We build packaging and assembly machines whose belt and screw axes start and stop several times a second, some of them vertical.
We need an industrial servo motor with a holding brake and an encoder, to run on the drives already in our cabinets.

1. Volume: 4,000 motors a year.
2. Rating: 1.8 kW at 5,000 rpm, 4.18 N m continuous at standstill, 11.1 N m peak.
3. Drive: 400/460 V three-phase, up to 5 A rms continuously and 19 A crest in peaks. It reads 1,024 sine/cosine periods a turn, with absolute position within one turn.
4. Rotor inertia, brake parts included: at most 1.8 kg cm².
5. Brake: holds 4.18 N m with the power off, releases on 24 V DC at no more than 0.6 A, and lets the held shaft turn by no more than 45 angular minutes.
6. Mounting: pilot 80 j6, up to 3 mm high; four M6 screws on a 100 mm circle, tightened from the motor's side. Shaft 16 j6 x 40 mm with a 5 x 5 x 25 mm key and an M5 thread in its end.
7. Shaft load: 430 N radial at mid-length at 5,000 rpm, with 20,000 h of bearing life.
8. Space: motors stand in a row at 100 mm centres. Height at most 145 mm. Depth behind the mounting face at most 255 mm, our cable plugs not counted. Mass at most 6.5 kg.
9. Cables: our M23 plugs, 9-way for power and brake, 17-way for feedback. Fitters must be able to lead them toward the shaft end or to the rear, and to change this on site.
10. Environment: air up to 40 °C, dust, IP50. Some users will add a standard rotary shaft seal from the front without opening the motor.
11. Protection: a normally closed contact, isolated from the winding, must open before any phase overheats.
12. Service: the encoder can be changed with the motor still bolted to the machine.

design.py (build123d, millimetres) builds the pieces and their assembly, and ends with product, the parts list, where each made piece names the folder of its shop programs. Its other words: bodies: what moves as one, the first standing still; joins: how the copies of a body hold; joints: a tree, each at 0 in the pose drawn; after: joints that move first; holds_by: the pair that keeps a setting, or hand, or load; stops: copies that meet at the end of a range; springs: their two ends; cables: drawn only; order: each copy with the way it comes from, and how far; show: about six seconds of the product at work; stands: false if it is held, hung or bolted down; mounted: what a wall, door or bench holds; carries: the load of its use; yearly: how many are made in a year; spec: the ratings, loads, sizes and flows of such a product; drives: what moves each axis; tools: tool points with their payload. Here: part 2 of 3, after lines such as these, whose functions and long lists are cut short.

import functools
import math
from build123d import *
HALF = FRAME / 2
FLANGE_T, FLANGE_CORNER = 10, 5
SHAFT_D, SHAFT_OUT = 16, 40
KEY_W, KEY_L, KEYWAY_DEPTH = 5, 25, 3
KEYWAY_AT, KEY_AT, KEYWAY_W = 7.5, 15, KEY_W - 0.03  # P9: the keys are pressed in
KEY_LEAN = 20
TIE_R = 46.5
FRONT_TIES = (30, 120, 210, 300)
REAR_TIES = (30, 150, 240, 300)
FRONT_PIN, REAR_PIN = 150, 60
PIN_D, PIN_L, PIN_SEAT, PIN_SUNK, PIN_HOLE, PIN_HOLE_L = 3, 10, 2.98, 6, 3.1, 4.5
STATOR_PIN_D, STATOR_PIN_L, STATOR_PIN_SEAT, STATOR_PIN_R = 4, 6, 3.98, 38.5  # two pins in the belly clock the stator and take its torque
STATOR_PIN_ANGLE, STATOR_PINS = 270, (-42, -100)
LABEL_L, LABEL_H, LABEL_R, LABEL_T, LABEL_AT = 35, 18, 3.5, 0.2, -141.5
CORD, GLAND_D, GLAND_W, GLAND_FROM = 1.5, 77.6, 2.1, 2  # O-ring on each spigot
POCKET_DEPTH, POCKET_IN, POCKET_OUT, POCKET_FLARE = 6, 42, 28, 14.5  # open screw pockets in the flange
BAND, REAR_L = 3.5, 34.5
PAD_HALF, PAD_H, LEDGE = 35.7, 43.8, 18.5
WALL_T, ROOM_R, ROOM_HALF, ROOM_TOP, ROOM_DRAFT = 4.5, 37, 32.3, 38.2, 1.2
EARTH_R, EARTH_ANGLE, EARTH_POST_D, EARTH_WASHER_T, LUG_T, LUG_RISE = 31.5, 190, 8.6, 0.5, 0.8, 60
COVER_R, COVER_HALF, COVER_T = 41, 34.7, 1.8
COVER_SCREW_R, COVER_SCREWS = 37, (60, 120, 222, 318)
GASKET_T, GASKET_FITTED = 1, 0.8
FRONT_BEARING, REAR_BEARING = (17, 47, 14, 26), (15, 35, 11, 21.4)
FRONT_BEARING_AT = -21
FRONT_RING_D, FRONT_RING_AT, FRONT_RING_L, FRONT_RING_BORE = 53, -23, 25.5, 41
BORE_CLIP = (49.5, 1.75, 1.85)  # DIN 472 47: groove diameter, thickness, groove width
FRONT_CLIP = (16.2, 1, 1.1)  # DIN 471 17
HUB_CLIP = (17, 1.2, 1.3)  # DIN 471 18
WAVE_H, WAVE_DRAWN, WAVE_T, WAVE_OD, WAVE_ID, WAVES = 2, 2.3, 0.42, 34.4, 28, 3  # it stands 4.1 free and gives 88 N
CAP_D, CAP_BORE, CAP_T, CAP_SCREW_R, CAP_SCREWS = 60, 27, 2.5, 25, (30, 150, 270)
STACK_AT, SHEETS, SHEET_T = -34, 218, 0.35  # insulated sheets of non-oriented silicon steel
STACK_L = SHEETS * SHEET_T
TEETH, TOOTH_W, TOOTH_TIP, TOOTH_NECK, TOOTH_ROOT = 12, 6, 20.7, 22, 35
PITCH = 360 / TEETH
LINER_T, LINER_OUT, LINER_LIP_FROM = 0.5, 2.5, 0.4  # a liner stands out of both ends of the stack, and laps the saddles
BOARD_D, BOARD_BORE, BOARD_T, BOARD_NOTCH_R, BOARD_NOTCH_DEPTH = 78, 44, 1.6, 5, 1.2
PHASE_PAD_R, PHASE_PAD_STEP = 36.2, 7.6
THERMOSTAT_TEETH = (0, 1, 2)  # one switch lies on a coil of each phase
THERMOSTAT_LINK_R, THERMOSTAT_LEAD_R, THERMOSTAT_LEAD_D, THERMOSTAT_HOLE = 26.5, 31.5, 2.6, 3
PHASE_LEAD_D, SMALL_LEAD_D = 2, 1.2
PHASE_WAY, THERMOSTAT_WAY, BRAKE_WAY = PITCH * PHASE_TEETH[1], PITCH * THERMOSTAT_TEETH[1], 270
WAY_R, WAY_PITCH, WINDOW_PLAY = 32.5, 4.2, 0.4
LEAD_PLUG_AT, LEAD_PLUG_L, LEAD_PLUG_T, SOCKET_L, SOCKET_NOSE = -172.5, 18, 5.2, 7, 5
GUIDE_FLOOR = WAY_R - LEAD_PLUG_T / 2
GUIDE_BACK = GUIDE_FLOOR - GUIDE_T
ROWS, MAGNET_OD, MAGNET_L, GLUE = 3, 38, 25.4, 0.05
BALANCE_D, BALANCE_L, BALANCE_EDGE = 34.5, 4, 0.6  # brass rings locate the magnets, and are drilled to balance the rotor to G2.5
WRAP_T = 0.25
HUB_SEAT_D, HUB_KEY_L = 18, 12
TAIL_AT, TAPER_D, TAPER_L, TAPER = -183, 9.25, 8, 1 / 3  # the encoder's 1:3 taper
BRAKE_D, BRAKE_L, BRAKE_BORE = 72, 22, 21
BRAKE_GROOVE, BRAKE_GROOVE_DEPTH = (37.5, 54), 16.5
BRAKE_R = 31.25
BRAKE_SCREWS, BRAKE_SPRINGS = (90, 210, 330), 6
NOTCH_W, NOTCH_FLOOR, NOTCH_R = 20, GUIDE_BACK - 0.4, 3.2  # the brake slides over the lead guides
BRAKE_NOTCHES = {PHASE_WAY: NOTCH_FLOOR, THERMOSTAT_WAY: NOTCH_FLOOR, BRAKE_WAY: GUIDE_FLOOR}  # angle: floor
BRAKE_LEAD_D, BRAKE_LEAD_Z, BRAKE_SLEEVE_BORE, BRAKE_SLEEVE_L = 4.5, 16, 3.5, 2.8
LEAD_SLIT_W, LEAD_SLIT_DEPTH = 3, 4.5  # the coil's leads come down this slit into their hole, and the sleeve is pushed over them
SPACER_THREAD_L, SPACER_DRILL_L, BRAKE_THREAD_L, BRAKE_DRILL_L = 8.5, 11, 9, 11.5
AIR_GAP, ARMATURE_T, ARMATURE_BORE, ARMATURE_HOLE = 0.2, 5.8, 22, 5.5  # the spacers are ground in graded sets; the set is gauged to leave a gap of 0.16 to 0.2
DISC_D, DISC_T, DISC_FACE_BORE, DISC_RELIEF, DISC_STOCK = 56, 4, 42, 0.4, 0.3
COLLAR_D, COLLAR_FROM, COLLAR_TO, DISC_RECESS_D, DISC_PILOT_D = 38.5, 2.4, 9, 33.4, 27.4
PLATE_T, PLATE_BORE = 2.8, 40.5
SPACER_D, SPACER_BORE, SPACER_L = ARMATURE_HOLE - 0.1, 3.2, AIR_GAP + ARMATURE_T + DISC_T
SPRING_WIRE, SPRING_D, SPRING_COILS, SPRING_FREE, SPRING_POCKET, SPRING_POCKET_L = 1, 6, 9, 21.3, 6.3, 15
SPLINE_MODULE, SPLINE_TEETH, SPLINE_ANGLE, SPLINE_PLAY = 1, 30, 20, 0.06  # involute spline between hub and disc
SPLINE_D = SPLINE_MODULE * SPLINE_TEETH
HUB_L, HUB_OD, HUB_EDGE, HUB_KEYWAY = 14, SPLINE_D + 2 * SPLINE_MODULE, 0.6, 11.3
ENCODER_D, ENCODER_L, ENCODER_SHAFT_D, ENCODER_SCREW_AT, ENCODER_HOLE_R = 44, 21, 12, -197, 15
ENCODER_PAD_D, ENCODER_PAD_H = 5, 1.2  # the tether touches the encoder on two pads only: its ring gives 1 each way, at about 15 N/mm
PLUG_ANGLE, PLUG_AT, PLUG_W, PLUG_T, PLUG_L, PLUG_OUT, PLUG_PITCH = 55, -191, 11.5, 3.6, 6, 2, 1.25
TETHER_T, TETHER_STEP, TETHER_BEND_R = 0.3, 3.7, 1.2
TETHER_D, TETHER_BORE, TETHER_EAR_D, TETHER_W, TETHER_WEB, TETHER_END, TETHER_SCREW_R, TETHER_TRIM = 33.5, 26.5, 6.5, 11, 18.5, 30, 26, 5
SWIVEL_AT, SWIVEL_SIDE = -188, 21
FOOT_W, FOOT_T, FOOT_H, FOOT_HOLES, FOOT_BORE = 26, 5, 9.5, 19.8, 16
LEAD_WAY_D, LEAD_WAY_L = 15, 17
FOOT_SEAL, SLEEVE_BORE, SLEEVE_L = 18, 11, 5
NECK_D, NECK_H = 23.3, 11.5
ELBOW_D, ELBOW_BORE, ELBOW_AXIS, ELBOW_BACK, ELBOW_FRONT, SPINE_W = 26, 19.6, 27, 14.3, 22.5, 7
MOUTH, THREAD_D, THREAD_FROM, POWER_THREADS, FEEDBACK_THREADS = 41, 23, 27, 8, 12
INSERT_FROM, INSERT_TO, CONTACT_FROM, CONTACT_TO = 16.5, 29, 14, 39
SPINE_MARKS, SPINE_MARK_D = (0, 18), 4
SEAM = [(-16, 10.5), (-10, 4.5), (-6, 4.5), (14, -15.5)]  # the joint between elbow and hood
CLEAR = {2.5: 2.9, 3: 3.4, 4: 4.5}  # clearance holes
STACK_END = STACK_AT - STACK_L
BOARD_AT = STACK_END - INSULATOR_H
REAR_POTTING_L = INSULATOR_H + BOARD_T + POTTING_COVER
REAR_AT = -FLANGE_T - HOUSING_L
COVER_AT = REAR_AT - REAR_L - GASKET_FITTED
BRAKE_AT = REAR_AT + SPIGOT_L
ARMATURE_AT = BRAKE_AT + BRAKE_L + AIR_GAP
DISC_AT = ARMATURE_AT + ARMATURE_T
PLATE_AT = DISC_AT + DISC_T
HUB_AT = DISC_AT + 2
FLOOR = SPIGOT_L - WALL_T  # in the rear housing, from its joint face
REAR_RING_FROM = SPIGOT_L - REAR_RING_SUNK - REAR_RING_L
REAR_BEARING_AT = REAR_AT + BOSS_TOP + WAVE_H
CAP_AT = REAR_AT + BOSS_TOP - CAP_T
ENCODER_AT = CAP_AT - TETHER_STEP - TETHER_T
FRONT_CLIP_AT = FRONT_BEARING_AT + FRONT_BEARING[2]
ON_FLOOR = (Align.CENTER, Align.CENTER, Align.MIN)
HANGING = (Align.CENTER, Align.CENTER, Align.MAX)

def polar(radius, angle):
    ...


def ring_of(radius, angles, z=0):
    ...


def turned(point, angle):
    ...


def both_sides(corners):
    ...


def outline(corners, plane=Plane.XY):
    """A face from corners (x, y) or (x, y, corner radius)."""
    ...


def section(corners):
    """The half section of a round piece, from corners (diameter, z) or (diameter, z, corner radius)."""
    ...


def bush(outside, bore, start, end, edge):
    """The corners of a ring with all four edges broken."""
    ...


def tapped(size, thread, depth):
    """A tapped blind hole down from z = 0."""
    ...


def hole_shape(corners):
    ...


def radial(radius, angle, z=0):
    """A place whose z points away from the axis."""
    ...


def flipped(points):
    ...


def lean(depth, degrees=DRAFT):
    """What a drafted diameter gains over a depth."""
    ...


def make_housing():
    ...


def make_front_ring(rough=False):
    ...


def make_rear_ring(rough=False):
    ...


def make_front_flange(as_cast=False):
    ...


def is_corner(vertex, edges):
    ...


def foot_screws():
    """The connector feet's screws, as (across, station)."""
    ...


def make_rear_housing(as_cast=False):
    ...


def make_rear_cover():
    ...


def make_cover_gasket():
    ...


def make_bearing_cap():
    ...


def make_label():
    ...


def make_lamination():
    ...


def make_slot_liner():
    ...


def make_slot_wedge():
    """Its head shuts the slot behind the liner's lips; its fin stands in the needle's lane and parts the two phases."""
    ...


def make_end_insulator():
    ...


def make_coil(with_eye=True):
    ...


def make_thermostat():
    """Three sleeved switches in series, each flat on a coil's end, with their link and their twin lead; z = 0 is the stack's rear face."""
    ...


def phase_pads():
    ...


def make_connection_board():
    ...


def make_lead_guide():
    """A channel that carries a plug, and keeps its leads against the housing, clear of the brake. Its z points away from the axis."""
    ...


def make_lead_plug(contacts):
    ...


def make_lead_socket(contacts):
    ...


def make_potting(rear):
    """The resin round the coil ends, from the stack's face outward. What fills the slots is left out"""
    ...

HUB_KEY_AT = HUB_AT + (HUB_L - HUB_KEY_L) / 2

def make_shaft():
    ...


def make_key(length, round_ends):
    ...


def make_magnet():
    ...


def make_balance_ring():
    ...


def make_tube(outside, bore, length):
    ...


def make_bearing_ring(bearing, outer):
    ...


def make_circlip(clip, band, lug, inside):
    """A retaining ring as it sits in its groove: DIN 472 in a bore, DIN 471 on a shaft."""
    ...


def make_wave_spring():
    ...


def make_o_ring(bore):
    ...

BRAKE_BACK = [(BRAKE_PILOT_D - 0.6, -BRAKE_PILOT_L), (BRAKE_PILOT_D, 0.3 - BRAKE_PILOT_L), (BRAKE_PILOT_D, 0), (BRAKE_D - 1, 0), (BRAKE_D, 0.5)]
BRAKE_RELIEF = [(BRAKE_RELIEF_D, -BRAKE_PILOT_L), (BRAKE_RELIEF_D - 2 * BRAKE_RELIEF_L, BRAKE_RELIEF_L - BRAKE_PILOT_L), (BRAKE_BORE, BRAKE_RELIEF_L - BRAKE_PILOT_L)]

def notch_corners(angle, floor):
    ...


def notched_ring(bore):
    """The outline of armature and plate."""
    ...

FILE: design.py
def make_brake_body():
    inner, outer = BRAKE_GROOVE
    floor = BRAKE_L - BRAKE_GROOVE_DEPTH
    with BuildPart() as body:
        revolve(section([*BRAKE_RELIEF[::-1], *BRAKE_BACK, (BRAKE_D, BRAKE_L - 0.3), (BRAKE_D - 0.6, BRAKE_L), (outer, BRAKE_L), (outer, floor), (inner, floor),
                         (inner, BRAKE_L), (BRAKE_BORE, BRAKE_L)]), Axis.Z)
        for notch in BRAKE_NOTCHES.items():
            extrude(outline(notch_corners(*notch)), BRAKE_L, mode=Mode.SUBTRACT)
        with Locations((0, 0, BRAKE_L)), PolarLocations(BRAKE_R, BRAKE_SPRINGS):
            Cylinder(SPRING_POCKET / 2, SPRING_POCKET_L, align=HANGING, mode=Mode.SUBTRACT)
        with Locations(*ring_of(BRAKE_R, BRAKE_SCREWS, BRAKE_L)):
            add(hole_shape(tapped(3, SPACER_THREAD_L, SPACER_DRILL_L)), mode=Mode.SUBTRACT)
        with Locations(*flipped(ring_of(BRAKE_R, BRAKE_SCREWS))):
            add(hole_shape(tapped(4, BRAKE_THREAD_L, BRAKE_DRILL_L)), mode=Mode.SUBTRACT)
        with Locations(radial(outer / 2 - 1, BRAKE_WAY, BRAKE_LEAD_Z)):
            Cylinder(BRAKE_LEAD_D / 2, BRAKE_D / 2, align=ON_FLOOR, mode=Mode.SUBTRACT)
        with Locations((0, 0, BRAKE_L)), PolarLocations(outer / 2 - 1, 1, BRAKE_WAY):
            Box(BRAKE_D / 2, LEAD_SLIT_W, LEAD_SLIT_DEPTH, align=(Align.MIN, Align.CENTER, Align.MAX), mode=Mode.SUBTRACT)
    return body.part


def make_brake_coil():
    inner, outer = BRAKE_GROOVE
    with BuildPart() as coil:
        revolve(section(bush(outer - 0.2, inner + 0.2, 0, BRAKE_GROOVE_DEPTH - 0.8, 0.6)), Axis.Z)
    return coil.part


def make_brake_armature():
    with BuildPart() as armature:
        extrude(notched_ring(ARMATURE_BORE), ARMATURE_T)
        with Locations(*ring_of(BRAKE_R, BRAKE_SCREWS)):
            Hole(ARMATURE_HOLE / 2)
    return armature.part


def make_brake_plate():
    with BuildPart() as plate:
        extrude(notched_ring(PLATE_BORE), PLATE_T)
        with Locations(*ring_of(BRAKE_R, BRAKE_SCREWS)):
            Hole(CLEAR[3] / 2)
    return plate.part


def spline(root, tip, play):
    """Involute teeth between two diameters, thinner by play at the pitch circle; one tooth lies on x."""
    base = SPLINE_D * math.cos(math.radians(SPLINE_ANGLE))

    def involute(diameter):
        pressure = math.acos(min(base / diameter, 1))
        return math.tan(pressure) - pressure

    def flank(diameter, angle, side):
        half = (math.pi * SPLINE_MODULE / 2 - play) / SPLINE_D + involute(SPLINE_D) - involute(diameter)
        return polar(diameter / 2, angle + side * math.degrees(half))

    step = 360 / SPLINE_TEETH
    with BuildSketch() as teeth:
        with BuildLine():
            for angle in (k * step for k in range(SPLINE_TEETH)):
                for side in (-1, 1):
                    ThreePointArc(*(flank(d, angle, side) for d in (root, SPLINE_D, tip)))
                Line(flank(tip, angle, -1), flank(tip, angle, 1))
                Line(flank(root, angle, 1), flank(root, angle + step, -1))
        make_face()
    return teeth.sketch


def disc_spline():
    return spline(SPLINE_D - 1.6 * SPLINE_MODULE, SPLINE_D + 2.4 * SPLINE_MODULE, 0)


def make_friction_disc(as_moulded=False):
    face, web, low, high = DISC_FACE_BORE + 2 * DISC_STOCK, DISC_FACE_BORE - 2 * DISC_RELIEF, -DISC_STOCK, DISC_T + DISC_STOCK
    collar, lead_in = DISC_T - DISC_RELIEF, (SPLINE_D + SPLINE_MODULE - DISC_PILOT_D) / 2
    with BuildPart() as disc:
        revolve(section([(DISC_PILOT_D - lean(COLLAR_TO - lead_in - COLLAR_FROM), COLLAR_FROM), (DISC_RECESS_D, COLLAR_FROM), (DISC_RECESS_D + 0.4, DISC_RELIEF), (web, DISC_RELIEF),
                         (face, low), (DISC_D, low), (DISC_D - lean(high - low), high), (face, high), (web, collar), (COLLAR_D, collar, 0.5),
                         (COLLAR_D - lean(COLLAR_TO - collar), COLLAR_TO, 0.5), (DISC_PILOT_D + 2 * lead_in, COLLAR_TO), (DISC_PILOT_D, COLLAR_TO - lead_in)]), Axis.Z)
        if not as_moulded:
            extrude(disc_spline(), COLLAR_TO, mode=Mode.SUBTRACT)
            for start, end in ((low, 0), (DISC_T, high)):
                revolve(section([(web, start), (DISC_D + 1, start), (DISC_D + 1, end), (web, end)]), Axis.Z, mode=Mode.SUBTRACT)
    return disc.part


def make_brake_hub():
    with BuildPart() as hub:
        revolve(section(bush(HUB_OD, HUB_SEAT_D, 0, HUB_L, HUB_EDGE)), Axis.Z)
        extrude(spline(SPLINE_D - 2.5 * SPLINE_MODULE, HUB_OD + 0.2, SPLINE_PLAY), HUB_L, mode=Mode.INTERSECT)
        Box(HUB_KEYWAY, KEY_W, HUB_L, align=(Align.MIN, Align.CENTER, Align.MIN), mode=Mode.SUBTRACT)
    return hub.part


def make_brake_spacer():
    with BuildPart() as spacer:
        Cylinder(SPACER_D / 2, SPACER_L, align=ON_FLOOR)
        Hole(SPACER_BORE / 2)
    return spacer.part


def make_brake_spring():
    # the coil spring's envelope as fitted
    return make_tube(SPRING_D, SPRING_D - 2 * SPRING_WIRE, SPRING_POCKET_L + AIR_GAP)


# ======================================================================== encoder

def make_encoder_body():
    with BuildPart() as body:
        revolve(section([(ENCODER_SHAFT_D + 0.2, -ENCODER_PAD_H), (ENCODER_D - 1, -ENCODER_PAD_H), (ENCODER_D, -ENCODER_PAD_H - 0.5), (ENCODER_D, -9), (ENCODER_D - 1, -9),
                         (ENCODER_D - 1, -ENCODER_L, 2.5), (ENCODER_SHAFT_D + 0.2, -ENCODER_L)]), Axis.Z)
        with PolarLocations(ENCODER_HOLE_R, 2, 90):
            Cylinder(ENCODER_PAD_D / 2, ENCODER_PAD_H, align=HANGING)
            add(hole_shape(tapped(2.5, 6, 7)), mode=Mode.SUBTRACT)
        with Locations(Rot(0, 0, PLUG_ANGLE) * Pos(ENCODER_D / 2 + PLUG_OUT - PLUG_L, 0, PLUG_AT - ENCODER_AT)):
            add(make_encoder_plug(), mode=Mode.SUBTRACT)
    return body.part


def make_encoder_shaft():
    nose, seat = TAIL_AT - ENCODER_AT, ENCODER_SCREW_AT - ENCODER_AT
    with BuildPart() as shaft:
        revolve(section([(4.3, nose + TAPER_L), (TAPER_D - TAPER_L * TAPER, nose + TAPER_L), (TAPER_D + 1.5 * TAPER, nose - 1.5), (ENCODER_SHAFT_D, nose - 1.5),
                         (ENCODER_SHAFT_D, 1 - ENCODER_L), (8, 1 - ENCODER_L), (8, seat), (4.3, seat)]), Axis.Z)
    return shaft.part


def make_encoder_plug():
    with BuildPart() as plug:
        Box(PLUG_L, PLUG_W, PLUG_T, align=(Align.MIN, Align.CENTER, Align.CENTER))
        with Locations((0, 0, -PLUG_T / 2)):  # polarising key
            Box(PLUG_L, 3, 0.7, align=(Align.MIN, Align.CENTER, Align.MAX))
    return plug.part


def tether_plan(stretch=0):
    """The tether seen along the axis; stretch is what each leg gains when it lies flat."""
    with BuildSketch() as plan:
        Circle(TETHER_D / 2)
        RectangleRounded(2 * (TETHER_END + stretch), TETHER_W, 2)
        Circle(TETHER_BORE / 2, mode=Mode.SUBTRACT)
        with PolarLocations(ENCODER_HOLE_R, 2, 90):
            Circle(TETHER_EAR_D / 2)
        fillet([v for v in plan.vertices() if is_corner(v, plan.edges()) and abs(v.X) < TETHER_EAR_D], 1)
        with PolarLocations(ENCODER_HOLE_R, 2, 90):
            Circle(CLEAR[2.5] / 2, mode=Mode.SUBTRACT)
        with PolarLocations(stretch, 2):  # slots to set the commutation angle
            SlotArc(Edge.make_circle(TETHER_SCREW_R, start_angle=-TETHER_TRIM, end_angle=TETHER_TRIM), CLEAR[2.5], mode=Mode.SUBTRACT)
    return plan.sketch


def make_tether():
    inside, outside = TETHER_BEND_R, TETHER_BEND_R + TETHER_T
    near, far = TETHER_WEB - TETHER_T / 2, TETHER_WEB + TETHER_T / 2
    lower = [(far, 0, outside), (far, TETHER_STEP, inside), (TETHER_END, TETHER_STEP, 0)]
    upper = [(near, TETHER_T, inside), (near, TETHER_STEP + TETHER_T, outside), (TETHER_END, TETHER_STEP + TETHER_T, 0)]
    with BuildPart() as tether:
        extrude(outline(both_sides(lower + upper[::-1]), Plane.XZ), TETHER_D, both=True)
        extrude(tether_plan(), TETHER_STEP + TETHER_T, mode=Mode.INTERSECT)
    return tether.part


LUG_BARREL, LUG_BARREL_L = Pos(6.2, 0, 1.2) * Rot(0, 90 - LUG_RISE, 0), 6


def make_earth_lug():
    with BuildPart() as lug:
        with BuildSketch():
            Circle(4)
            Rectangle(7.5, 3, align=(Align.MIN, Align.CENTER))
            Circle(2.15, mode=Mode.SUBTRACT)
        extrude(amount=LUG_T)
        with Locations(LUG_BARREL):
            Cylinder(1.75, LUG_BARREL_L, align=ON_FLOOR)
    return lug.part


# ======================================================================== connectors: z up from the pad, mouth toward +x

POWER_CONTACTS = {name: polar(5.4, a) for name, a in zip("ABCD", (150, 210, 270, 330))}  # M23 9-way: 2 mm contacts
BRAKE_CONTACTS = {**{name: polar(5.8, a) for name, a in zip("EFGH", (15, 45, 75, 105))}, "L": (0, 0)}  # 1 mm contacts
FEEDBACK_CONTACTS = dict(enumerate([*(polar(6.2, 90 + k * 360 / 11) for k in range(11)), *(polar(3.1, 126 + 72 * k) for k in range(5)), (0, 0)], 1))  # M23 17-way
ALONG_MOUTH = Plane((0, 0, ELBOW_AXIS), x_dir=(0, 1, 0), z_dir=(1, 0, 0))


def make_connector_foot():
    with BuildPart() as foot:
        with BuildSketch():
            RectangleRounded(FOOT_W, FOOT_W, 1.5)
        extrude(amount=FOOT_H)
        revolve(section([(0, 0), (FOOT_W + 14, 0), (FOOT_W + 14, FOOT_T - 2), (FOOT_W + 2.5, FOOT_H), (0, FOOT_H)]), Axis.Z, mode=Mode.INTERSECT)  # sloping shoulders
        with BuildSketch(Plane.XY.offset(FOOT_T)):
            with PolarLocations(FOOT_HOLES / math.sqrt(2) + 3, 4, 45):
                SlotCenterToCenter(6, 5)
        extrude(amount=FOOT_H, mode=Mode.SUBTRACT)
        Cylinder(NECK_D / 2 - 0.3, NECK_H, align=ON_FLOOR)
        Cylinder(ELBOW_BORE / 2 - 0.05, NECK_H + 4, align=ON_FLOOR)
        Hole(FOOT_BORE / 2)
        revolve(section([(FOOT_SEAL - 0.6, 0), (FOOT_SEAL + 3.6, 0), (FOOT_SEAL + 3.6, 0.8 * CORD), (FOOT_SEAL - 0.6, 0.8 * CORD)]), Axis.Z, mode=Mode.SUBTRACT)
        with GridLocations(FOOT_HOLES, FOOT_HOLES, 2, 2):
            Hole(1.35)
    return foot.part


def elbow_plan():
    """The head seen from above: behind the swivel it narrows to the spine that holds the hood's screw."""
    side = [(-ELBOW_BACK, SPINE_W / 2 - 0.5, 2.5), (-7, ELBOW_D / 2 + 0.2, 9), (MOUTH, ELBOW_D / 2 + 0.2)]
    return outline(side + [(x, -y, *r) for x, y, *r in reversed(side)])


def below_seam():
    return outline([*((x, ELBOW_AXIS + z) for x, z in SEAM), (SEAM[-1][0], 0), (SEAM[0][0], 0)], Plane.XZ)


def elbow_passage():
    with BuildPart() as passage:
        Cylinder(ELBOW_BORE / 2, ELBOW_AXIS, align=ON_FLOOR)
        with Locations(ALONG_MOUTH.location):
            Sphere(ELBOW_BORE / 2 + 0.3)
            Cylinder(ELBOW_BORE / 2, MOUTH, align=ON_FLOOR)
    return passage.part


def make_connector_elbow():
    with BuildPart() as elbow:
        with BuildSketch(ALONG_MOUTH.offset(-ELBOW_BACK - 1)):
            Circle(ELBOW_D / 2 - 0.4)
            Rectangle(SPINE_W, 2 * (ELBOW_AXIS - NECK_H - 2))
        extrude(amount=ELBOW_BACK + ELBOW_FRONT)
        extrude(elbow_plan(), MOUTH + 2, mode=Mode.INTERSECT)
        with Locations((0, 0, NECK_H)):
            Cylinder(NECK_D / 2, ELBOW_AXIS - NECK_H, align=ON_FLOOR)
        extrude(below_seam(), ELBOW_D, both=True, mode=Mode.INTERSECT)
        add(elbow_passage(), mode=Mode.SUBTRACT)
    return elbow.part


def make_connector_hood():
    top, belly, rise, nose = ELBOW_AXIS + ELBOW_D / 2, NECK_H + 2, 1.5, 0.3
    with BuildPart() as hood:
        with BuildSketch(ALONG_MOUTH.offset(-ELBOW_BACK)):
            Circle(ELBOW_D / 2)
        extrude(amount=ELBOW_BACK + ELBOW_FRONT)
        extrude(outline([(-ELBOW_BACK, belly), (ELBOW_FRONT, belly), (ELBOW_FRONT, top + nose), (-ELBOW_BACK, top + rise)], Plane.XZ), SPINE_W / 2, both=True)
        extrude(elbow_plan(), MOUTH + 2, mode=Mode.INTERSECT)
        extrude(below_seam(), ELBOW_D, both=True, mode=Mode.SUBTRACT)
        add(elbow_passage(), mode=Mode.SUBTRACT)
        with Locations(ALONG_MOUTH.offset(INSERT_FROM).location):
            Cylinder(THREAD_D / 2 - 0.5, MOUTH, align=ON_FLOOR, mode=Mode.SUBTRACT)
        with Locations((SPINE_W / 2 - ELBOW_BACK, 0, top - 2)):  # the hood's screw in its well
            Cylinder(2.4, 4, align=ON_FLOOR, mode=Mode.SUBTRACT)
            Cylinder(2.1, 2.4, align=ON_FLOOR)
        with BuildSketch(Plane.XY.offset(top - 1)), Locations((SPINE_W / 2 - ELBOW_BACK, 0)):
            RegularPolygon(1, 6, major_radius=False)
        extrude(amount=2, mode=Mode.SUBTRACT)
        with Locations(*[(x, 0, top + rise - (rise - nose) * (x + ELBOW_BACK) / (ELBOW_BACK + ELBOW_FRONT) - 0.3) for x in SPINE_MARKS]):  # shallow rounds in the spine
            Cylinder(SPINE_MARK_D / 2, 1, align=ON_FLOOR, mode=Mode.SUBTRACT)
        for side in (1, -1):  # grip dimples
            with BuildSketch(Plane.XZ.offset(side * (ELBOW_D / 2 - 0.7))):
                with Locations((10, ELBOW_AXIS)):
                    RectangleRounded(6.5, 5, 1.5)
            extrude(amount=2 * side, mode=Mode.SUBTRACT)
    return hood.part


def make_connector_barrel(threads):
    """M23 x 1 barrel; six flats interrupt the thread for quick-lock plugs."""
    collar, plain = THREAD_D - 1, THREAD_D - 1.5
    crests = [c for k in range(threads) for c in ((THREAD_D, THREAD_FROM + k + 0.4), (THREAD_D, THREAD_FROM + k + 0.6), (collar - 0.1, THREAD_FROM + k + 1))]
    with BuildPart() as barrel:
        revolve(section([(ELBOW_BORE, INSERT_FROM), (collar, INSERT_FROM), (collar, THREAD_FROM - 2.4), (THREAD_D, THREAD_FROM - 2.2), (THREAD_D, THREAD_FROM - 1.4),
                         (plain, THREAD_FROM - 1.2), (plain, THREAD_FROM), *crests, (plain, THREAD_FROM + threads + 0.3), (plain, MOUTH - 0.4), (plain - 0.8, MOUTH),
                         (ELBOW_BORE, MOUTH)]), Axis.Z)
        with Locations((0, 0, THREAD_FROM - 0.5)), PolarLocations(plain / 2 + 0.05, 6, 90):
            Box(2, 3, MOUTH, align=(Align.MIN, Align.CENTER, Align.MIN), mode=Mode.SUBTRACT)
    return barrel.part


def make_connector_insert(contacts, lined):
    with BuildPart() as insert:
        with Locations((0, 0, INSERT_FROM)):
            Cylinder(ELBOW_BORE / 2, (MOUTH - 0.2 if lined else INSERT_TO) - INSERT_FROM, align=ON_FLOOR)
        with Locations((0, 0, INSERT_TO)):
            Cylinder(ELBOW_BORE / 2 - 1, MOUTH, align=ON_FLOOR, mode=Mode.SUBTRACT)
        for diameter, spots in contacts:
            with Locations(*spots.values()):
                Hole(diameter / 2)
    return insert.part


def make_contact(diameter):
    with BuildPart() as contact:
        revolve(section([(0, CONTACT_FROM), (diameter + 0.8, CONTACT_FROM), (diameter + 0.8, INSERT_FROM), (diameter, INSERT_FROM), (diameter, CONTACT_TO, 0.4 * diameter),
                         (0, CONTACT_TO)]), Axis.Z)
    return contact.part


# ======================================================================== screws

def make_screw(size, length, head_d, head_h, crown, socket):
    """Socket cap screws (ISO 4762) and button heads (ISO 7380)."""
    with BuildPart() as screw:
        head = [(head_d, 0), (head_d, 0.3), (0.7 * head_d, head_h, crown)] if crown else [(head_d, 0), (head_d, 0.9 * head_h), (head_d - 0.2 * head_h, head_h)]
        revolve(section([(0, -length), (0.77 * size, -length), (size, 0.12 * size - length), (size, 0), *head, (0, head_h)]), Axis.Z)
        with BuildSketch(Plane.XY.offset(head_h)):
            RegularPolygon(socket / 2, 6, major_radius=False)
        extrude(amount=-0.55 * head_h, mode=Mode.SUBTRACT)
    return screw.part


def make_cap_screw(size, length):
    return make_screw(size, length, {2.5: 4.5, 3: 5.5, 4: 7}[size], size, 0, {2.5: 2, 3: 2.5, 4: 3}[size])


def make_button_screw(size, length):
    return make_screw(size, length, 1.9 * size, 0.55 * size, 0.6 * size, {2.5: 1.5, 3: 2, 4: 2.5}[size])


def make_pan_screw(size, length):
    """Pan head with a cross recess (ISO 7045)."""
    head_d, head_h = 2 * size, 0.775 * size
    with BuildPart() as screw:
        revolve(section([(0, -length), (0.77 * size, -length), (size, 0.12 * size - length), (size, 0), (head_d, 0), (head_d, 0.5 * head_h, 1), (0.7 * head_d, head_h, 2),
                         (0, head_h)]), Axis.Z)
        with PolarLocations(0, 2, angular_range=180):
            add(extrude(outline(both_sides([(0.2 * size, 0.3 * head_h), (0.55 * size, head_h)]), Plane.XZ), 0.12 * size, both=True, mode=Mode.PRIVATE), mode=Mode.SUBTRACT)
    return screw.part


def make_dowel(diameter, length):
    with BuildPart() as dowel:
        Cylinder(diameter / 2, length, align=ON_FLOOR)
        chamfer(dowel.edges().filter_by(GeomType.CIRCLE), 0.3)
    return dowel.part


# ======================================================================== assembly

MOTOR = Pos(0, 0, HALF) * Plane.YZ.location
AFT = Rot(0, 180, 0)


def on_axis(station, angle=0):
    return MOTOR * Pos(0, 0, station) * Rot(0, 0, angle)


def on_rotor(station, angle=0):
    return on_axis(station, KEY_LEAN + angle)


def around(radius, angles, station):
    return [on_axis(station, angle) * Pos(radius, 0) for angle in angles]


def in_window(angle):
    return on_axis(LEAD_PLUG_AT, angle) * Pos(WAY_R, 0)


def on_pad(side):
    return Pos(SWIVEL_AT, side * SWIVEL_SIDE, HALF + PAD_H)


def in_mouth(side, spot=(0, 0)):
    return on_pad(side) * ALONG_MOUTH.location * Pos(*spot)


POWER, FEEDBACK = -1, 1
EARTH_POST = around(EARTH_R, [EARTH_ANGLE], REAR_AT - BAND)[0] * AFT
EARTH_LUG = EARTH_POST * Pos(0, 0, EARTH_WASHER_T) * Rot(0, 0, -95)

if __name__ == "__main__":
    lamination, liner, insulator, coil, magnet = make_lamination(), make_slot_liner(), make_end_insulator(), make_coil(), make_magnet()
    spring, spacer, label, dowel = make_brake_spring(), make_brake_spacer(), make_label(), make_dowel(PIN_D, PIN_L)

    wedge, guide, balance_ring, stator_pin = make_slot_wedge(), make_lead_guide(), make_balance_ring(), make_dowel(STATOR_PIN_D, STATOR_PIN_L)
    small_plug, small_socket = make_lead_plug(2), make_lead_socket(2)
    foot, elbow, hood, large_contact, small_contact = make_connector_foot(), make_connector_elbow(), make_connector_hood(), make_contact(2), make_contact(1)
    housing_seal, foot_seal = make_o_ring(77), make_o_ring(FOOT_SEAL)
    lead_sleeve, brake_sleeve = make_tube(LEAD_WAY_D, SLEEVE_BORE, SLEEVE_L), make_tube(BRAKE_LEAD_D, BRAKE_SLEEVE_BORE, BRAKE_SLEEVE_L)
    m4x12, m3x20, m25x8 = make_cap_screw(4, 12), make_button_screw(3, 20), make_cap_screw(2.5, 8)
    cover_screw, cap_screw, tether_screw = make_pan_screw(4, 8), make_button_screw(3, 8), make_button_screw(2.5, 3)
    gland = GLAND_FROM + GLAND_W / 2
    assembly = Compound(children=[
        on_axis(-FLANGE_T) * make_housing(),  # Housing-1
        on_axis(0) * make_front_flange(),  # Front flange-1
        on_axis(FRONT_RING_AT) * make_front_ring(),  # Front bearing ring-1
        on_axis(REAR_AT) * make_rear_housing(),  # Rear housing-1
        on_axis(REAR_AT + REAR_RING_FROM) * make_rear_ring(),  # Rear bearing ring-1
        on_axis(COVER_AT) * make_rear_cover(),  # Rear cover-1
        on_axis(COVER_AT - (GASKET_T - GASKET_FITTED) / 2) * make_cover_gasket(),  # Cover gasket-1
        *[on_axis(at) * housing_seal for at in (-FLANGE_T - gland, REAR_AT + gland)],  # Housing seal
        *[place * dowel for place in (*around(TIE_R, [FRONT_PIN], -FLANGE_T - PIN_SUNK), *around(TIE_R, [REAR_PIN], REAR_AT + PIN_SUNK - PIN_L))],  # Dowel
        *[MOTOR * radial(STATOR_PIN_R, STATOR_PIN_ANGLE, at) * stator_pin for at in STATOR_PINS],  # Stator pin
        *[place * m4x12 for place in around(TIE_R, FRONT_TIES, -POCKET_DEPTH)],  # Flange screw
        *[place * AFT * m4x12 for place in around(TIE_R, REAR_TIES, REAR_AT - BAND)],  # Rear screw
        *[place * AFT * cover_screw for place in around(COVER_SCREW_R, COVER_SCREWS, COVER_AT - COVER_T)],  # Cover screw
        *[Pos(LABEL_AT, side * HALF, HALF) * Rot(-90 * side, 0, 0) * label for side in (-1, 1)],  # Warning label
        *[on_axis(STACK_END + k * SHEET_T) * lamination for k in range(SHEETS)],  # Lamination
        *[on_axis(STACK_END - LINER_OUT, PITCH * (k + 0.5)) * liner for k in range(TEETH)],  # Slot liner
        *[on_axis(STACK_END - LINER_OUT, PITCH * (k + 0.5)) * wedge for k in range(TEETH)],  # Slot wedge
        *[place * insulator for place in (on_axis(STACK_AT), on_axis(STACK_END) * AFT)],  # End insulator
        *[on_axis(STACK_AT - STACK_L / 2, PITCH * k) * coil for k in range(TEETH)],  # Coil
        on_axis(BOARD_AT - BOARD_T) * make_connection_board(),  # Connection board-1
        on_axis(STACK_END) * make_thermostat(),  # Thermostat-1
        *[MOTOR * radial(GUIDE_BACK, angle, BOARD_AT - BOARD_T) * guide for angle in (PHASE_WAY, THERMOSTAT_WAY)],  # Lead guide
        in_window(PHASE_WAY) * make_lead_plug(3),  # Phase plug-1
        in_window(PHASE_WAY) * make_lead_socket(3),  # Phase socket-1
        *[in_window(angle) * small_plug for angle in (THERMOSTAT_WAY, BRAKE_WAY)],  # Small plug
        *[in_window(angle) * small_socket for angle in (THERMOSTAT_WAY, BRAKE_WAY)],  # Small socket
        on_axis(STACK_AT) * make_potting(False),  # Front potting-1
        on_axis(STACK_END) * AFT * make_potting(True),  # Rear potting-1
        on_rotor(0) * make_shaft(),  # Shaft-1
        *[on_rotor(STACK_AT - (ROWS - row) * MAGNET_L) * magnet for row in range(ROWS)],  # Magnet
        *[on_rotor(at) * balance_ring for at in (STACK_AT, STACK_END - BALANCE_L)],  # Balance ring
        on_rotor(STACK_END) * make_tube(MAGNET_OD + 2 * WRAP_T, MAGNET_OD, STACK_L),  # Rotor wrap-1
        on_rotor(KEY_AT) * Pos(0, SHAFT_D / 2 - KEYWAY_DEPTH) * make_key(KEY_L, False),  # Shaft key-1
        on_rotor(HUB_KEY_AT) * Pos(0, HUB_SEAT_D / 2 - KEYWAY_DEPTH) * make_key(HUB_KEY_L, True),  # Hub key-1
        on_rotor(FRONT_BEARING_AT) * make_bearing_ring(FRONT_BEARING, False),  # Front bearing inner-1
        on_axis(FRONT_BEARING_AT) * make_bearing_ring(FRONT_BEARING, True),  # Front bearing outer-1
        on_rotor(REAR_BEARING_AT) * make_bearing_ring(REAR_BEARING, False),  # Rear bearing inner-1
        on_axis(REAR_BEARING_AT) * make_bearing_ring(REAR_BEARING, True),  # Rear bearing outer-1
        on_axis(FRONT_CLIP_AT) * make_circlip(BORE_CLIP, 4.4, 6, True),  # Bore circlip-1
        on_rotor(FRONT_CLIP_AT) * make_circlip(FRONT_CLIP, 2.3, 3.6, False),  # Shaft circlip-1
        on_rotor(HUB_AT - HUB_CLIP[1]) * make_circlip(HUB_CLIP, 2.4, 3.7, False),  # Hub circlip-1
        on_axis(REAR_BEARING_AT - (WAVE_H + WAVE_DRAWN) / 2) * make_wave_spring(),  # Wave spring-1
        on_axis(CAP_AT) * make_bearing_cap(),  # Bearing cap-1
        *[place * AFT * cap_screw for place in around(CAP_SCREW_R, CAP_SCREWS, CAP_AT)],  # Cap screw
        on_axis(BRAKE_AT) * make_brake_body(),  # Brake body-1
        on_axis(BRAKE_AT + BRAKE_L - BRAKE_GROOVE_DEPTH) * make_brake_coil(),  # Brake coil-1
        MOTOR * radial(GUIDE_FLOOR - BRAKE_SLEEVE_L, BRAKE_WAY, BRAKE_AT + BRAKE_LEAD_Z) * brake_sleeve,  # Brake lead sleeve-1
        *[place * spring for place in around(BRAKE_R, range(0, 360, 360 // BRAKE_SPRINGS), BRAKE_AT + BRAKE_L - SPRING_POCKET_L)],  # Brake spring
        *[place * spacer for place in around(BRAKE_R, BRAKE_SCREWS, BRAKE_AT + BRAKE_L)],  # Brake spacer
        on_axis(ARMATURE_AT) * make_brake_armature(),  # Brake armature-1
        on_rotor(DISC_AT, 90) * make_friction_disc(),  # Friction disc-1
        on_axis(PLATE_AT) * make_brake_plate(),  # Brake plate-1
        on_rotor(HUB_AT, 90) * make_brake_hub(),  # Brake hub-1
        *[place * m3x20 for place in around(BRAKE_R, BRAKE_SCREWS, PLATE_AT + PLATE_T)],  # Plate screw
        *[place * AFT * m4x12 for place in around(BRAKE_R, BRAKE_SCREWS, REAR_AT + FLOOR)],  # Brake screw
        on_axis(ENCODER_AT) * make_encoder_body(),  # Encoder body-1
        on_rotor(ENCODER_AT) * make_encoder_shaft(),  # Encoder shaft-1
        on_rotor(ENCODER_SCREW_AT) * AFT * make_cap_screw(4, 30),  # Encoder screw-1
        on_axis(PLUG_AT, PLUG_ANGLE) * Pos(ENCODER_D / 2 + PLUG_OUT - PLUG_L, 0) * make_encoder_plug(),  # Encoder plug-1
        on_axis(ENCODER_AT) * make_tether(),  # Tether-1
        *[place * tether_screw for place in (*around(ENCODER_HOLE_R, (90, 270), ENCODER_AT + TETHER_T), *(p * AFT for p in around(TETHER_SCREW_R, (0, 180), CAP_AT - TETHER_T)))],  # Tether screw
        EARTH_POST * make_tube(8, 4.3, EARTH_WASHER_T),  # Earth washer-1
        EARTH_LUG * make_earth_lug(),  # Earth lug-1
        EARTH_LUG * Pos(0, 0, LUG_T) * make_button_screw(4, 8),  # Earth screw-1
        *[on_pad(side) * Pos(0, 0, -SLEEVE_L) * lead_sleeve for side in (POWER, FEEDBACK)],  # Lead sleeve
        *[on_pad(side) * Pos(0, 0, 0.4 * CORD) * foot_seal for side in (POWER, FEEDBACK)],  # Connector seal
        *[Pos(at, across, HALF + PAD_H + FOOT_T) * m25x8 for across, at in foot_screws()],  # Connector screw
        on_pad(POWER) * foot,  # Power foot-1
        on_pad(POWER) * elbow,  # Power elbow-1
        on_pad(POWER) * hood,  # Power hood-1
        in_mouth(POWER) * make_connector_barrel(POWER_THREADS),  # Power barrel-1
        in_mouth(POWER) * make_connector_insert([(2, POWER_CONTACTS), (1, BRAKE_CONTACTS)], True),  # Power insert-1
        *[in_mouth(POWER, spot) * large_contact for spot in POWER_CONTACTS.values()],  # Power contact
        *[in_mouth(POWER, spot) * small_contact for spot in BRAKE_CONTACTS.values()],  # Auxiliary contact
        on_pad(FEEDBACK) * foot,  # Feedback foot-1
        on_pad(FEEDBACK) * elbow,  # Feedback elbow-1
        on_pad(FEEDBACK) * hood,  # Feedback hood-1
        in_mouth(FEEDBACK) * make_connector_barrel(FEEDBACK_THREADS),  # Feedback barrel-1
        in_mouth(FEEDBACK) * make_connector_insert([(1, FEEDBACK_CONTACTS)], False),  # Feedback insert-1
        *[in_mouth(FEEDBACK, spot) * small_contact for spot in FEEDBACK_CONTACTS.values()],  # Feedback contact
    ])


# ======================================================================== wiring
# Rails, all from the drive in its cabinet, which also holds the fuses, the current limit, the stop circuit and the brake's switch:
#   U, V, W  400/460 V three-phase, 4.4 A rms (19 A crest at peak): power pins A, B, C, 0.75 mm2 leads, phase socket and plug, connection board, twelve coils in star
#   earth    power pin D, 0.75 mm2 lead, ring lug on a screw of its own in the rear housing, on a toothed washer that cuts the paint
#   24 V     0.5 A: power pins F and G, two leads, small socket and plug 2, brake coil (48 ohm)
#   9 V      80 mA: feedback pins 11 and 12, encoder plug; sine on 1 and 2, cosine on 3 and 4, RS-485 data on 5 and 6
#   thermostat, three normally closed switches in series: small plug and socket 1, feedback pins 13 and 14, the drive's fault input.
#            It has reinforced insulation up to its plug, and no copper on the winding's board.

FORWARD, BACK, UP = [1, 0, 0], [-1, 0, 0], [0, 0, 1]


def spot(radius, angle, station):
    across, high = polar(radius, angle)
    return [station, across, HALF + high]


def up_to_contact(side, contact):
    """From under a connector, through its neck, to the crimp of one contact."""
    foot = [SWIVEL_AT - 0.6 * contact[1], side * SWIVEL_SIDE + 0.6 * contact[0]]
    body = "power connector" if side == POWER else "feedback connector"
    return [["frame", [*foot, HALF + ROOM_TOP], UP], ["frame", [*foot, HALF + PAD_H + NECK_H], UP],
            [body, [SWIVEL_AT + CONTACT_FROM, side * SWIVEL_SIDE + contact[0], HALF + PAD_H + ELBOW_AXIS + contact[1]], FORWARD]]


def in_way(angle, radius, across, station):
    side, high = turned((radius, across), angle)
    return [station, side, HALF + high]


def plug_tail(angle, place):
    """Where a lead enters a plug; place counts the contacts from its middle."""
    return [["frame", in_way(angle, WAY_R, place * WAY_PITCH, LEAD_PLUG_AT + LEAD_PLUG_L), BACK]]


def socket_tail(angle, place):
    return [["frame", in_way(angle, WAY_R, place * WAY_PITCH, LEAD_PLUG_AT - SOCKET_L), BACK]]


def phase_lead(pad, place):
    return [["frame", spot(PHASE_PAD_R, pad, station), BACK] for station in (BOARD_AT - BOARD_T, STACK_END - REAR_POTTING_L - 1)] + plug_tail(PHASE_WAY, place)


def thermostat_lead(place):
    return [["frame", in_way(THERMOSTAT_WAY, THERMOSTAT_LEAD_R, place * SMALL_LEAD_D, STACK_END - REAR_POTTING_L - 1), BACK], *plug_tail(THERMOSTAT_WAY, place)]


def brake_lead(place):
    out = [0, *polar(1, BRAKE_WAY)]
    return [["frame", in_way(BRAKE_WAY, radius, place * SMALL_LEAD_D, BRAKE_AT + BRAKE_LEAD_Z), out] for radius in (BRAKE_GROOVE[1] / 2 - 0.1, NOTCH_FLOOR)] + plug_tail(BRAKE_WAY, place)


def round_encoder(place):
    """The brake's leads climb round the encoder to the power connector."""
    radius = ENCODER_D / 2 + 5 + 1.5 * place
    return [["frame", spot(radius, angle, PLUG_AT), [0, *polar(1, angle - 90)]] for angle in (235, 195, 160)]


def encoder_lead(way):
    across, high = turned((ENCODER_D / 2 + PLUG_OUT, (way - 3.5) * PLUG_PITCH), PLUG_ANGLE)
    return [["frame", [PLUG_AT, across, HALF + high], [0, *polar(1, PLUG_ANGLE)]]]


earth_lead = [["frame", list((EARTH_LUG * LUG_BARREL * Pos(0, 0, LUG_BARREL_L)).position), list(Plane(EARTH_LUG * LUG_BARREL).z_dir)],
              ["frame", spot(32, 152, SWIVEL_AT - 1), [0, 0.45, 1]]]
phases, pair = list(zip((1, 0, -1), "ABC", ("brown", "black", "blue"))), (0.5, -0.5)
cables = [
    *[{"d": PHASE_LEAD_D, "finish": f"{colour} plastic", "through": phase_lead(pad, place)} for pad, (place, _, colour) in zip(phase_pads(), phases)],
    *[{"d": PHASE_LEAD_D, "finish": f"{colour} plastic", "through": socket_tail(PHASE_WAY, place) + up_to_contact(POWER, POWER_CONTACTS[pin])} for place, pin, colour in phases],
    {"d": PHASE_LEAD_D, "finish": "green plastic", "through": earth_lead + up_to_contact(POWER, POWER_CONTACTS["D"])},
    *[{"d": SMALL_LEAD_D, "finish": f"{colour} plastic", "through": brake_lead(place)} for place, colour in zip(pair, ("white", "black"))],
    *[{"d": SMALL_LEAD_D, "finish": f"{colour} plastic", "through": socket_tail(BRAKE_WAY, place) + round_encoder(place) + up_to_contact(POWER, BRAKE_CONTACTS[pin])}
      for place, pin, colour in zip(pair, "FG", ("white", "black"))],
    *[{"d": SMALL_LEAD_D, "finish": "yellow plastic", "through": thermostat_lead(place)} for place in pair],
    *[{"d": SMALL_LEAD_D, "finish": "yellow plastic", "through": socket_tail(THERMOSTAT_WAY, place) + up_to_contact(FEEDBACK, FEEDBACK_CONTACTS[pin])} for place, pin in zip(pair, (13, 14))],
    *[{"d": 1, "finish": f"{colour} plastic", "through": encoder_lead(way) + up_to_contact(FEEDBACK, FEEDBACK_CONTACTS[pin])}
      for way, (pin, colour) in enumerate(zip((11, 12, 4, 3, 6, 5, 1, 2), ("red", "blue", "white", "brown", "pink", "black", "grey", "orange")))],
]


# ======================================================================== product

def copies(piece, count, first=1):
    return [f"{piece}-{k}" for k in range(first, first + count)]


def made(folder, material, finish, **more):
    return {"folder": folder, "material": material, "finish": finish, **more}


def bought(name, material, finish, grams, **more):
    return {"bought": name, "material": material, "finish": finish, "grams": grams, **more}


def receptacle(kind, unit, insert):
    return {f"{kind} foot": bought(unit, "zinc", BLACK, 24), f"{kind} elbow": bought(unit, "zinc", BLACK, 18), f"{kind} hood": bought(unit, "zinc", BLACK, 34),
            f"{kind} barrel": bought(unit, "zinc", "nickel", 13), f"{kind} insert": bought(unit, "PA6-GF30 V0", insert, 5)}


def put(names, way=None, travel=None, **more):
    return {"put": [names] if isinstance(names, str) else names, **({"from": way, "travel": travel} if way else {}), **more}


def outward(angle):
    return [0, *polar(1, angle)]


def screw_way(across, at):
    """A connector screw leaves upward, out of its corner, and along the motor."""
    along, aside = math.copysign(1, at - SWIVEL_AT), math.copysign(1, across - math.copysign(SWIVEL_SIDE, across))
    return [[0, 0, 8.3], [5 * along, 5 * aside, 0], [25 * along, 0, 0]]


BLACK = "#1b1b20 paint"
POWER_UNIT = "M23 angled rotatable power receptacle, 9-way, 630 V 30 A"
FEEDBACK_UNIT = "M23 angled rotatable signal receptacle, 17-way, 125 V 3.6 A"
ENCODER = "optical sine/cosine encoder, 1024 periods, single-turn absolute, 7-12 V, taper shaft"
FRONT_BEARING_NAME = "ball bearing 6303-2Z 17x47x14"
laminations, liners, coils, magnets = copies("Lamination", SHEETS), copies("Slot liner", TEETH), copies("Coil", TEETH), copies("Magnet", ROWS)
wedges, guides, balance_rings = copies("Slot wedge", TEETH), copies("Lead guide", 2), copies("Balance ring", 2)
brake_springs, spacers = copies("Brake spring", BRAKE_SPRINGS), copies("Brake spacer", len(BRAKE_SCREWS))
power_head = ["Power elbow-1", "Power hood-1", "Power barrel-1", "Power insert-1", *copies("Power contact", 4), *copies("Auxiliary contact", 5)]
feedback_head = ["Feedback elbow-1", "Feedback hood-1", "Feedback barrel-1", "Feedback insert-1", *copies("Feedback contact", 17)]

product = {
    "name": "Low-inertia AC servo motor, frame 100, with holding brake",
    "yearly": 4000,
    "pieces": {
        "Housing": made("housing", "aluminium 6063-T6", BLACK),
        "Front flange": made("front_flange", "aluminium A380", BLACK),
        "Rear housing": made("rear_housing", "aluminium A380", BLACK),
        "Rear cover": made("rear_cover", "aluminium A380", BLACK),
        "Front bearing ring": made("front_ring", "mild steel S235", "steel"),
        "Rear bearing ring": made("rear_ring", "mild steel S235", "steel"),
        "Bearing cap": made("bearing_cap", "steel DC01", "zinc steel"),
        "Cover gasket": made("cover_gasket", "rubber NBR", "black rubber"),
        "Warning label": made("label", "PET", "white plastic"),
        "Lamination": made("lamination", "electrical steel M270-35A", "grey steel"),
        "Slot liner": made("slot_liner", "PPSU", "#e6dfc4 plastic"),
        "Slot wedge": made("slot_wedge", "PPSU", "#e6dfc4 plastic"),
        "Lead guide": made("lead_guide", "PPS-GF40", "#d9d2bd plastic"),
        "Balance ring": made("balance_ring", "brass C360", "brass"),
        "End insulator": made("end_insulator", "PPS-GF40", "#d9d2bd plastic"),
        "Connection board": made("connection_board", "FR4", "green"),
        "Shaft": made("shaft", "steel C45", "steel"),
        "Brake body": made("brake_body", "mild steel S235", "zinc steel"),
        "Brake armature": made("brake_armature", "mild steel S235", "blackened steel"),
        "Brake plate": made("brake_plate", "mild steel S235", "blackened steel"),
        "Friction disc": made("friction_disc", "bakelite", "#6b5236 plastic"),  # phenolic holding-brake compound with a static friction of 0.4 or more
        "Brake hub": made("brake_hub", "steel C45", "blackened steel"),
        "Brake spacer": made("brake_spacer", "free-cutting steel 11SMnPb30", "blackened steel"),
        "Brake spring": made("brake_spring", "spring steel", "steel"),
        "Tether": made("tether", "stainless spring steel 301", "stainless steel"),
        "Coil": bought("enamelled copper wire 0.71, grade 2, class H, 45 turns wound in place", "copper", "copper", 31),
        "Brake coil": bought("brake coil 24 V DC 12 W, self-bonded 0.28 wire, taped", "copper", "copper", 92),
        "Front potting": bought("two-part epoxy potting resin, thermally conductive", "epoxy", "#a8681e plastic", 45),  # one fill, through the slots, drawn as its two ends
        "Rear potting": bought("two-part epoxy potting resin, thermally conductive, rear fill", "epoxy", "#a8681e plastic", 62),
        "Thermostat": bought("triple bimetal thermostat 150 C, normally closed, 250 V 2.5 A, reinforced insulation 4 kV, sleeved lead", "PPS-GF40", "black plastic", 3),
        "Magnet": bought("NdFeB radial ring magnet N40SH 38 x 31.6 x 25.4", "NdFeB", "nickel", 66),
        "Rotor wrap": bought("aramid roving with epoxy resin", "aramid", "#c9a227 plastic", 3),
        "Front bearing inner": bought(FRONT_BEARING_NAME, "steel", "steel", 30),
        "Front bearing outer": bought(FRONT_BEARING_NAME, "steel", "steel", 85),
        "Rear bearing inner": {"bought": "BEARING 6202"},
        "Rear bearing outer": {"bought": "BEARING 6202"},  # with shields, 2Z
        "Bore circlip": bought("circlip DIN 472 47x1.75", "spring steel", "blackened steel", 7, flexible=True),
        "Shaft circlip": bought("circlip DIN 471 17x1", "spring steel", "blackened steel", 0.8, flexible=True),
        "Hub circlip": bought("circlip DIN 471 18x1.2", "spring steel", "blackened steel", 1.1, flexible=True),
        "Wave spring": bought("wave spring for 35 bearing, 4.1 free, 88 N at 2", "spring steel", "steel", 1.1, flexible=True),
        "Shaft key": bought("parallel key DIN 6885 B 5x5x25", "steel C45", "steel", 4.9),
        "Hub key": bought("parallel key DIN 6885 A 5x5x12", "steel C45", "steel", 2.1),
        "Encoder body": bought(ENCODER, "aluminium", "#8d9096 paint", 75,
                               threads=[{"male": False, "d": 2.5, "pitch": 0.45, "from": [0, y, 0], "to": [0, y, -6]} for y in (ENCODER_HOLE_R, -ENCODER_HOLE_R)]),
        "Encoder shaft": bought(ENCODER, "stainless steel", "stainless steel", 17),
        "Encoder plug": bought("crimp plug 8-way, 1.25 pitch, polarised", "PA6", "white plastic", 0.4),
        "Earth lug": bought("angled ring terminal M4, 0.5-1 mm2", "copper", "tin", 0.8),
        "Lead sleeve": bought("silicone sleeving 15 x 11, cut", "silicone", "#8c3b2a plastic", 0.6),
        "Brake lead sleeve": bought("silicone sleeving 4.5 x 3.5, cut", "silicone", "#8c3b2a plastic", 0.1),
        "Earth washer": bought("toothed lock washer DIN 6798 A4", "spring steel", "zinc steel", 0.1),  # drawn flat, as it sits
        "Phase plug": bought("crimp plug 3-way, 4.2 pitch, keyed, 600 V 9 A", "PPS-GF40", "white plastic", 2),
        "Phase socket": bought("crimp socket 3-way, 4.2 pitch, keyed, 600 V 9 A", "PPS-GF40", "white plastic", 1.3),
        "Small plug": bought("crimp plug 2-way, 4.2 pitch, keyed, 600 V 9 A", "PPS-GF40", "white plastic", 1.3),
        "Small socket": bought("crimp socket 2-way, 4.2 pitch, keyed, 600 V 9 A", "PPS-GF40", "white plastic", 0.9),
        **receptacle("Power", POWER_UNIT, "#b5391c plastic"),
        **receptacle("Feedback", FEEDBACK_UNIT, "#303030 plastic"),
        "Power contact": bought(POWER_UNIT, "brass", "gold", 0.7),
        "Auxiliary contact": bought(POWER_UNIT, "brass", "gold", 0.2),
        "Feedback contact": bought(FEEDBACK_UNIT, "brass", "gold", 0.2),
        "Housing seal": {"bought": "ORING 77x1.5", "material": "rubber NBR"},
        "Connector seal": {"bought": "ORING 18x1.5", "material": "rubber NBR"},
        "Dowel": {"bought": "ISO2338 3x10"},
        "Stator pin": {"bought": "ISO2338 4x6", "finish": BLACK},
        "Flange screw": {"bought": "ISO4762 M4x12", "finish": BLACK},
        "Rear screw": {"bought": "ISO4762 M4x12", "finish": BLACK},
        "Cover screw": {"bought": "ISO7045 M4x8", "finish": BLACK},
        "Connector screw": {"bought": "ISO4762 M2.5x8", "finish": BLACK},
        "Cap screw": {"bought": "ISO7380 M3x8"},
        "Plate screw": {"bought": "ISO7380 M3x20"},
        "Brake screw": {"bought": "ISO4762 M4x12"},
        "Encoder screw": {"bought": "ISO4762 M4x30"},
        "Tether screw": {"bought": "ISO7380 M2.5x3"},
        "Earth screw": {"bought": "ISO7380 M4x8"},
    },
    "bodies": {
        "frame": ["Housing-1"],
        "rotor": ["Shaft-1", *magnets, *balance_rings, "Rotor wrap-1", "Shaft key-1", "Hub key-1", "Front bearing inner-1", "Rear bearing inner-1", "Shaft circlip-1", "Hub circlip-1",
                  "Brake hub-1", "Friction disc-1", "Encoder shaft-1", "Encoder screw-1"],
        "armature": ["Brake armature-1"],
        "power connector": power_head,
        "feedback connector": feedback_head,
    },
    "joins": [
        ["Front bearing ring-1", "Front flange-1", "overmould"], ["Rear bearing ring-1", "Rear housing-1", "overmould"],
        *[[sheet, "Housing-1", "press"] for sheet in laminations],  # the housing is shrunk on
        *[[sheet, above, "glue"] for sheet, above in zip(laminations, laminations[1:])],  # by a film of heat-curing epoxy
        *[[pin, "Housing-1", "press"] for pin in copies("Dowel", 2) + copies("Stator pin", 2)],
        *[[label, "Housing-1", "glue"] for label in copies("Warning label", 2)],
        *[[coil, "End insulator-1", "tie"] for coil in coils],
        *[[coil, "Connection board-1", "solder"] for coil in coils],
        *[["Thermostat-1", coils[tooth], "glue"] for tooth in THERMOSTAT_TEETH],
        *[["Front potting-1", part, "glue"] for part in ("Housing-1", "End insulator-1", *wedges)],
        *[["Rear potting-1", part, "glue"] for part in ("Housing-1", "End insulator-2", "Connection board-1", *guides)],
        *[[guide, "Connection board-1", "glue"] for guide in guides],
        ["Phase plug-1", "Lead guide-1", "glue"], ["Small plug-1", "Lead guide-2", "glue"], ["Small plug-2", "Brake body-1", "glue"],
        *[[magnet, "Shaft-1", "glue"] for magnet in magnets],
        *[["Rotor wrap-1", magnet, "glue"] for magnet in magnets],
        *[[part, "Shaft-1", "press"] for part in (*balance_rings, "Shaft key-1", "Hub key-1", "Front bearing inner-1", "Rear bearing inner-1")],
        ["Front bearing outer-1", "Front bearing ring-1", "press"],  # a transition fit; shoulder and circlip hold it
        ["Brake coil-1", "Brake body-1", "glue"], ["Brake lead sleeve-1", "Brake body-1", "press"],
        *[[sleeve, "Rear housing-1", "press"] for sleeve in copies("Lead sleeve", 2)],
        ["Encoder screw-1", "Shaft-1", "glue"],  # medium thread locker, as on the screws that follow
        *[[screw, "Brake body-1", "glue"] for screw in copies("Plate screw", 3) + copies("Brake screw", 3)],
        *[[screw, "Housing-1", "glue"] for screw in copies("Flange screw", 4) + copies("Rear screw", 4)],
        *[[screw, "Rear housing-1", "glue"] for screw in copies("Cap screw", 3)],
        *[[screw, piece, "glue"] for screw, piece in zip(copies("Tether screw", 4), ["Encoder body-1"] * 2 + ["Bearing cap-1"] * 2)],
        ["Encoder plug-1", "Encoder body-1", "press"],  # held by its friction latch
        ["Phase socket-1", "Phase plug-1", "press"], ["Small socket-1", "Small plug-1", "press"], ["Small socket-2", "Small plug-2", "press"],
    ],
    "joints": [
        {"name": "shaft", "type": "hinge", "on": "frame", "moves": "rotor", "at": [0, 0, HALF], "axis": FORWARD, "after": {"brake": AIR_GAP}},
        {"name": "brake", "type": "slide", "on": "frame", "moves": "armature", "at": [ARMATURE_AT, 0, HALF], "axis": BACK, "range": [0, AIR_GAP]},  # the brake coil pulls it off the disc
        {"name": "power swivel", "type": "hinge", "on": "frame", "moves": "power connector", "at": list(on_pad(POWER).position), "axis": [0, 0, -1], "range": [0, 180],
         "holds_by": ["Power elbow-1", "Power foot-1"]},  # each receptacle has its own friction ring and end stops
        {"name": "feedback swivel", "type": "hinge", "on": "frame", "moves": "feedback connector", "at": list(on_pad(FEEDBACK).position), "axis": UP, "range": [0, 180],
         "holds_by": ["Feedback elbow-1", "Feedback foot-1"]},
    ],
    "stops": [{"joint": "brake", "at": 0, "between": ["Brake armature-1", "Friction disc-1"]}, {"joint": "brake", "at": AIR_GAP, "between": ["Brake armature-1", "Brake body-1"]}],
    "springs": [{"copy": name, "from": ["frame", spot(BRAKE_R, k * 360 / BRAKE_SPRINGS, BRAKE_AT + BRAKE_L - SPRING_POCKET_L)],
                 "to": ["armature", spot(BRAKE_R, k * 360 / BRAKE_SPRINGS, ARMATURE_AT)]} for k, name in enumerate(brake_springs)],
    "drives": [{"joint": "shaft", "by": ["Coil-1", "Magnet-1"], "rated": 4.18, "peak": 11.1, "speed": 30000, "brake": True}],
    "tools": [{"on": "Shaft-1", "at": [SHAFT_OUT / 2, 0, HALF], "payload_kg": 44}],  # a motor has no payload: this is the radial load on its shaft at full speed
    "cables": cables,
    "order": [
        {"group": "stack", "steps": [put(laminations[0]), *[put(sheet, FORWARD, 5) for sheet in laminations[1:]]]},  # on a keyed mandrel; then pressed to length and baked solid at 190 C
        {"group": "stator", "steps": [
            put("@stack"), put(liners, FORWARD, 90), put("End insulator-1", FORWARD, 10), put("End insulator-2", BACK, 10),
            put(coils, in_place="wound"), put(wedges, FORWARD, 100), put("Thermostat-1", BACK, 20), put("Connection board-1", BACK, 10),
            put(guides, BACK, 10), put(["Phase plug-1", "Small plug-1"], BACK, 15)]},
        {"group": "flange", "steps": [put("Front bearing ring-1"), put("Front flange-1", FORWARD, 40), put("Housing seal-1", BACK, 20)]},  # cast round the ring
        {"group": "rotor", "steps": [
            put("Shaft-1"), put("Balance ring-1", FORWARD, 80), *[put(ring, BACK, 160) for ring in reversed(magnets)], put("Balance ring-2", BACK, 80),
            put("Rotor wrap-1", in_place="wound"),  # then balanced in two planes, and magnetised
            put(["Front bearing inner-1", "Front bearing outer-1"], FORWARD, 65), put("Shaft circlip-1", FORWARD, 50),
            put("Hub key-1", outward(90 + KEY_LEAN), 20), put("Brake hub-1", BACK, 70), put("Hub circlip-1", BACK, 55)]},
        {"group": "brake", "steps": [
            put("Brake body-1"), put("Brake coil-1", FORWARD, 20), put("Brake lead sleeve-1", outward(BRAKE_WAY), 12), put("Small plug-2", outward(BRAKE_WAY), 12),
            put(brake_springs, FORWARD, 20), put(spacers, FORWARD, 15), put("Brake armature-1", FORWARD, 15),
            put("Friction disc-1", FORWARD, 15), put("Brake plate-1", FORWARD, 10), put(copies("Plate screw", 3), FORWARD, 25)]},
        {"group": "rear end", "steps": [
            put("Rear bearing ring-1"), put("Rear housing-1", FORWARD, 45),  # cast round the ring
            put("Housing seal-2", FORWARD, 20), put("@brake", FORWARD, 15), put(copies("Brake screw", 3), BACK, 50),
            put("Earth washer-1", BACK, 40), put("Earth lug-1", BACK, 40), put("Earth screw-1", BACK, 45)]},
        put("Housing-1"), put("Dowel-1", FORWARD, 15), put("Dowel-2", BACK, 15), put(copies("Stator pin", 2), outward(STATOR_PIN_ANGLE), 10),
        put("@stator", FORWARD, 170),  # into the housing at 170 C, its notch over the pins
        put("Front potting-1", in_place="poured"), put("Rear potting-1", in_place="poured"),  # under vacuum, round a mandrel
        put("@flange", FORWARD, 20), put(copies("Flange screw", 4), FORWARD, 25),
        put("@rotor", FORWARD, 195), put("Bore circlip-1", FORWARD, 50),
        put("@rear end", BACK, 65),  # with the brake released through its plug, so that the disc finds the hub; the stator's plugs enter their windows
        put(copies("Rear screw", 4), BACK, 50),
        put(["Rear bearing inner-1", "Rear bearing outer-1"], BACK, 45), put("Wave spring-1", BACK, 35), put("Bearing cap-1", BACK, 30), put(copies("Cap screw", 3), BACK, 35),
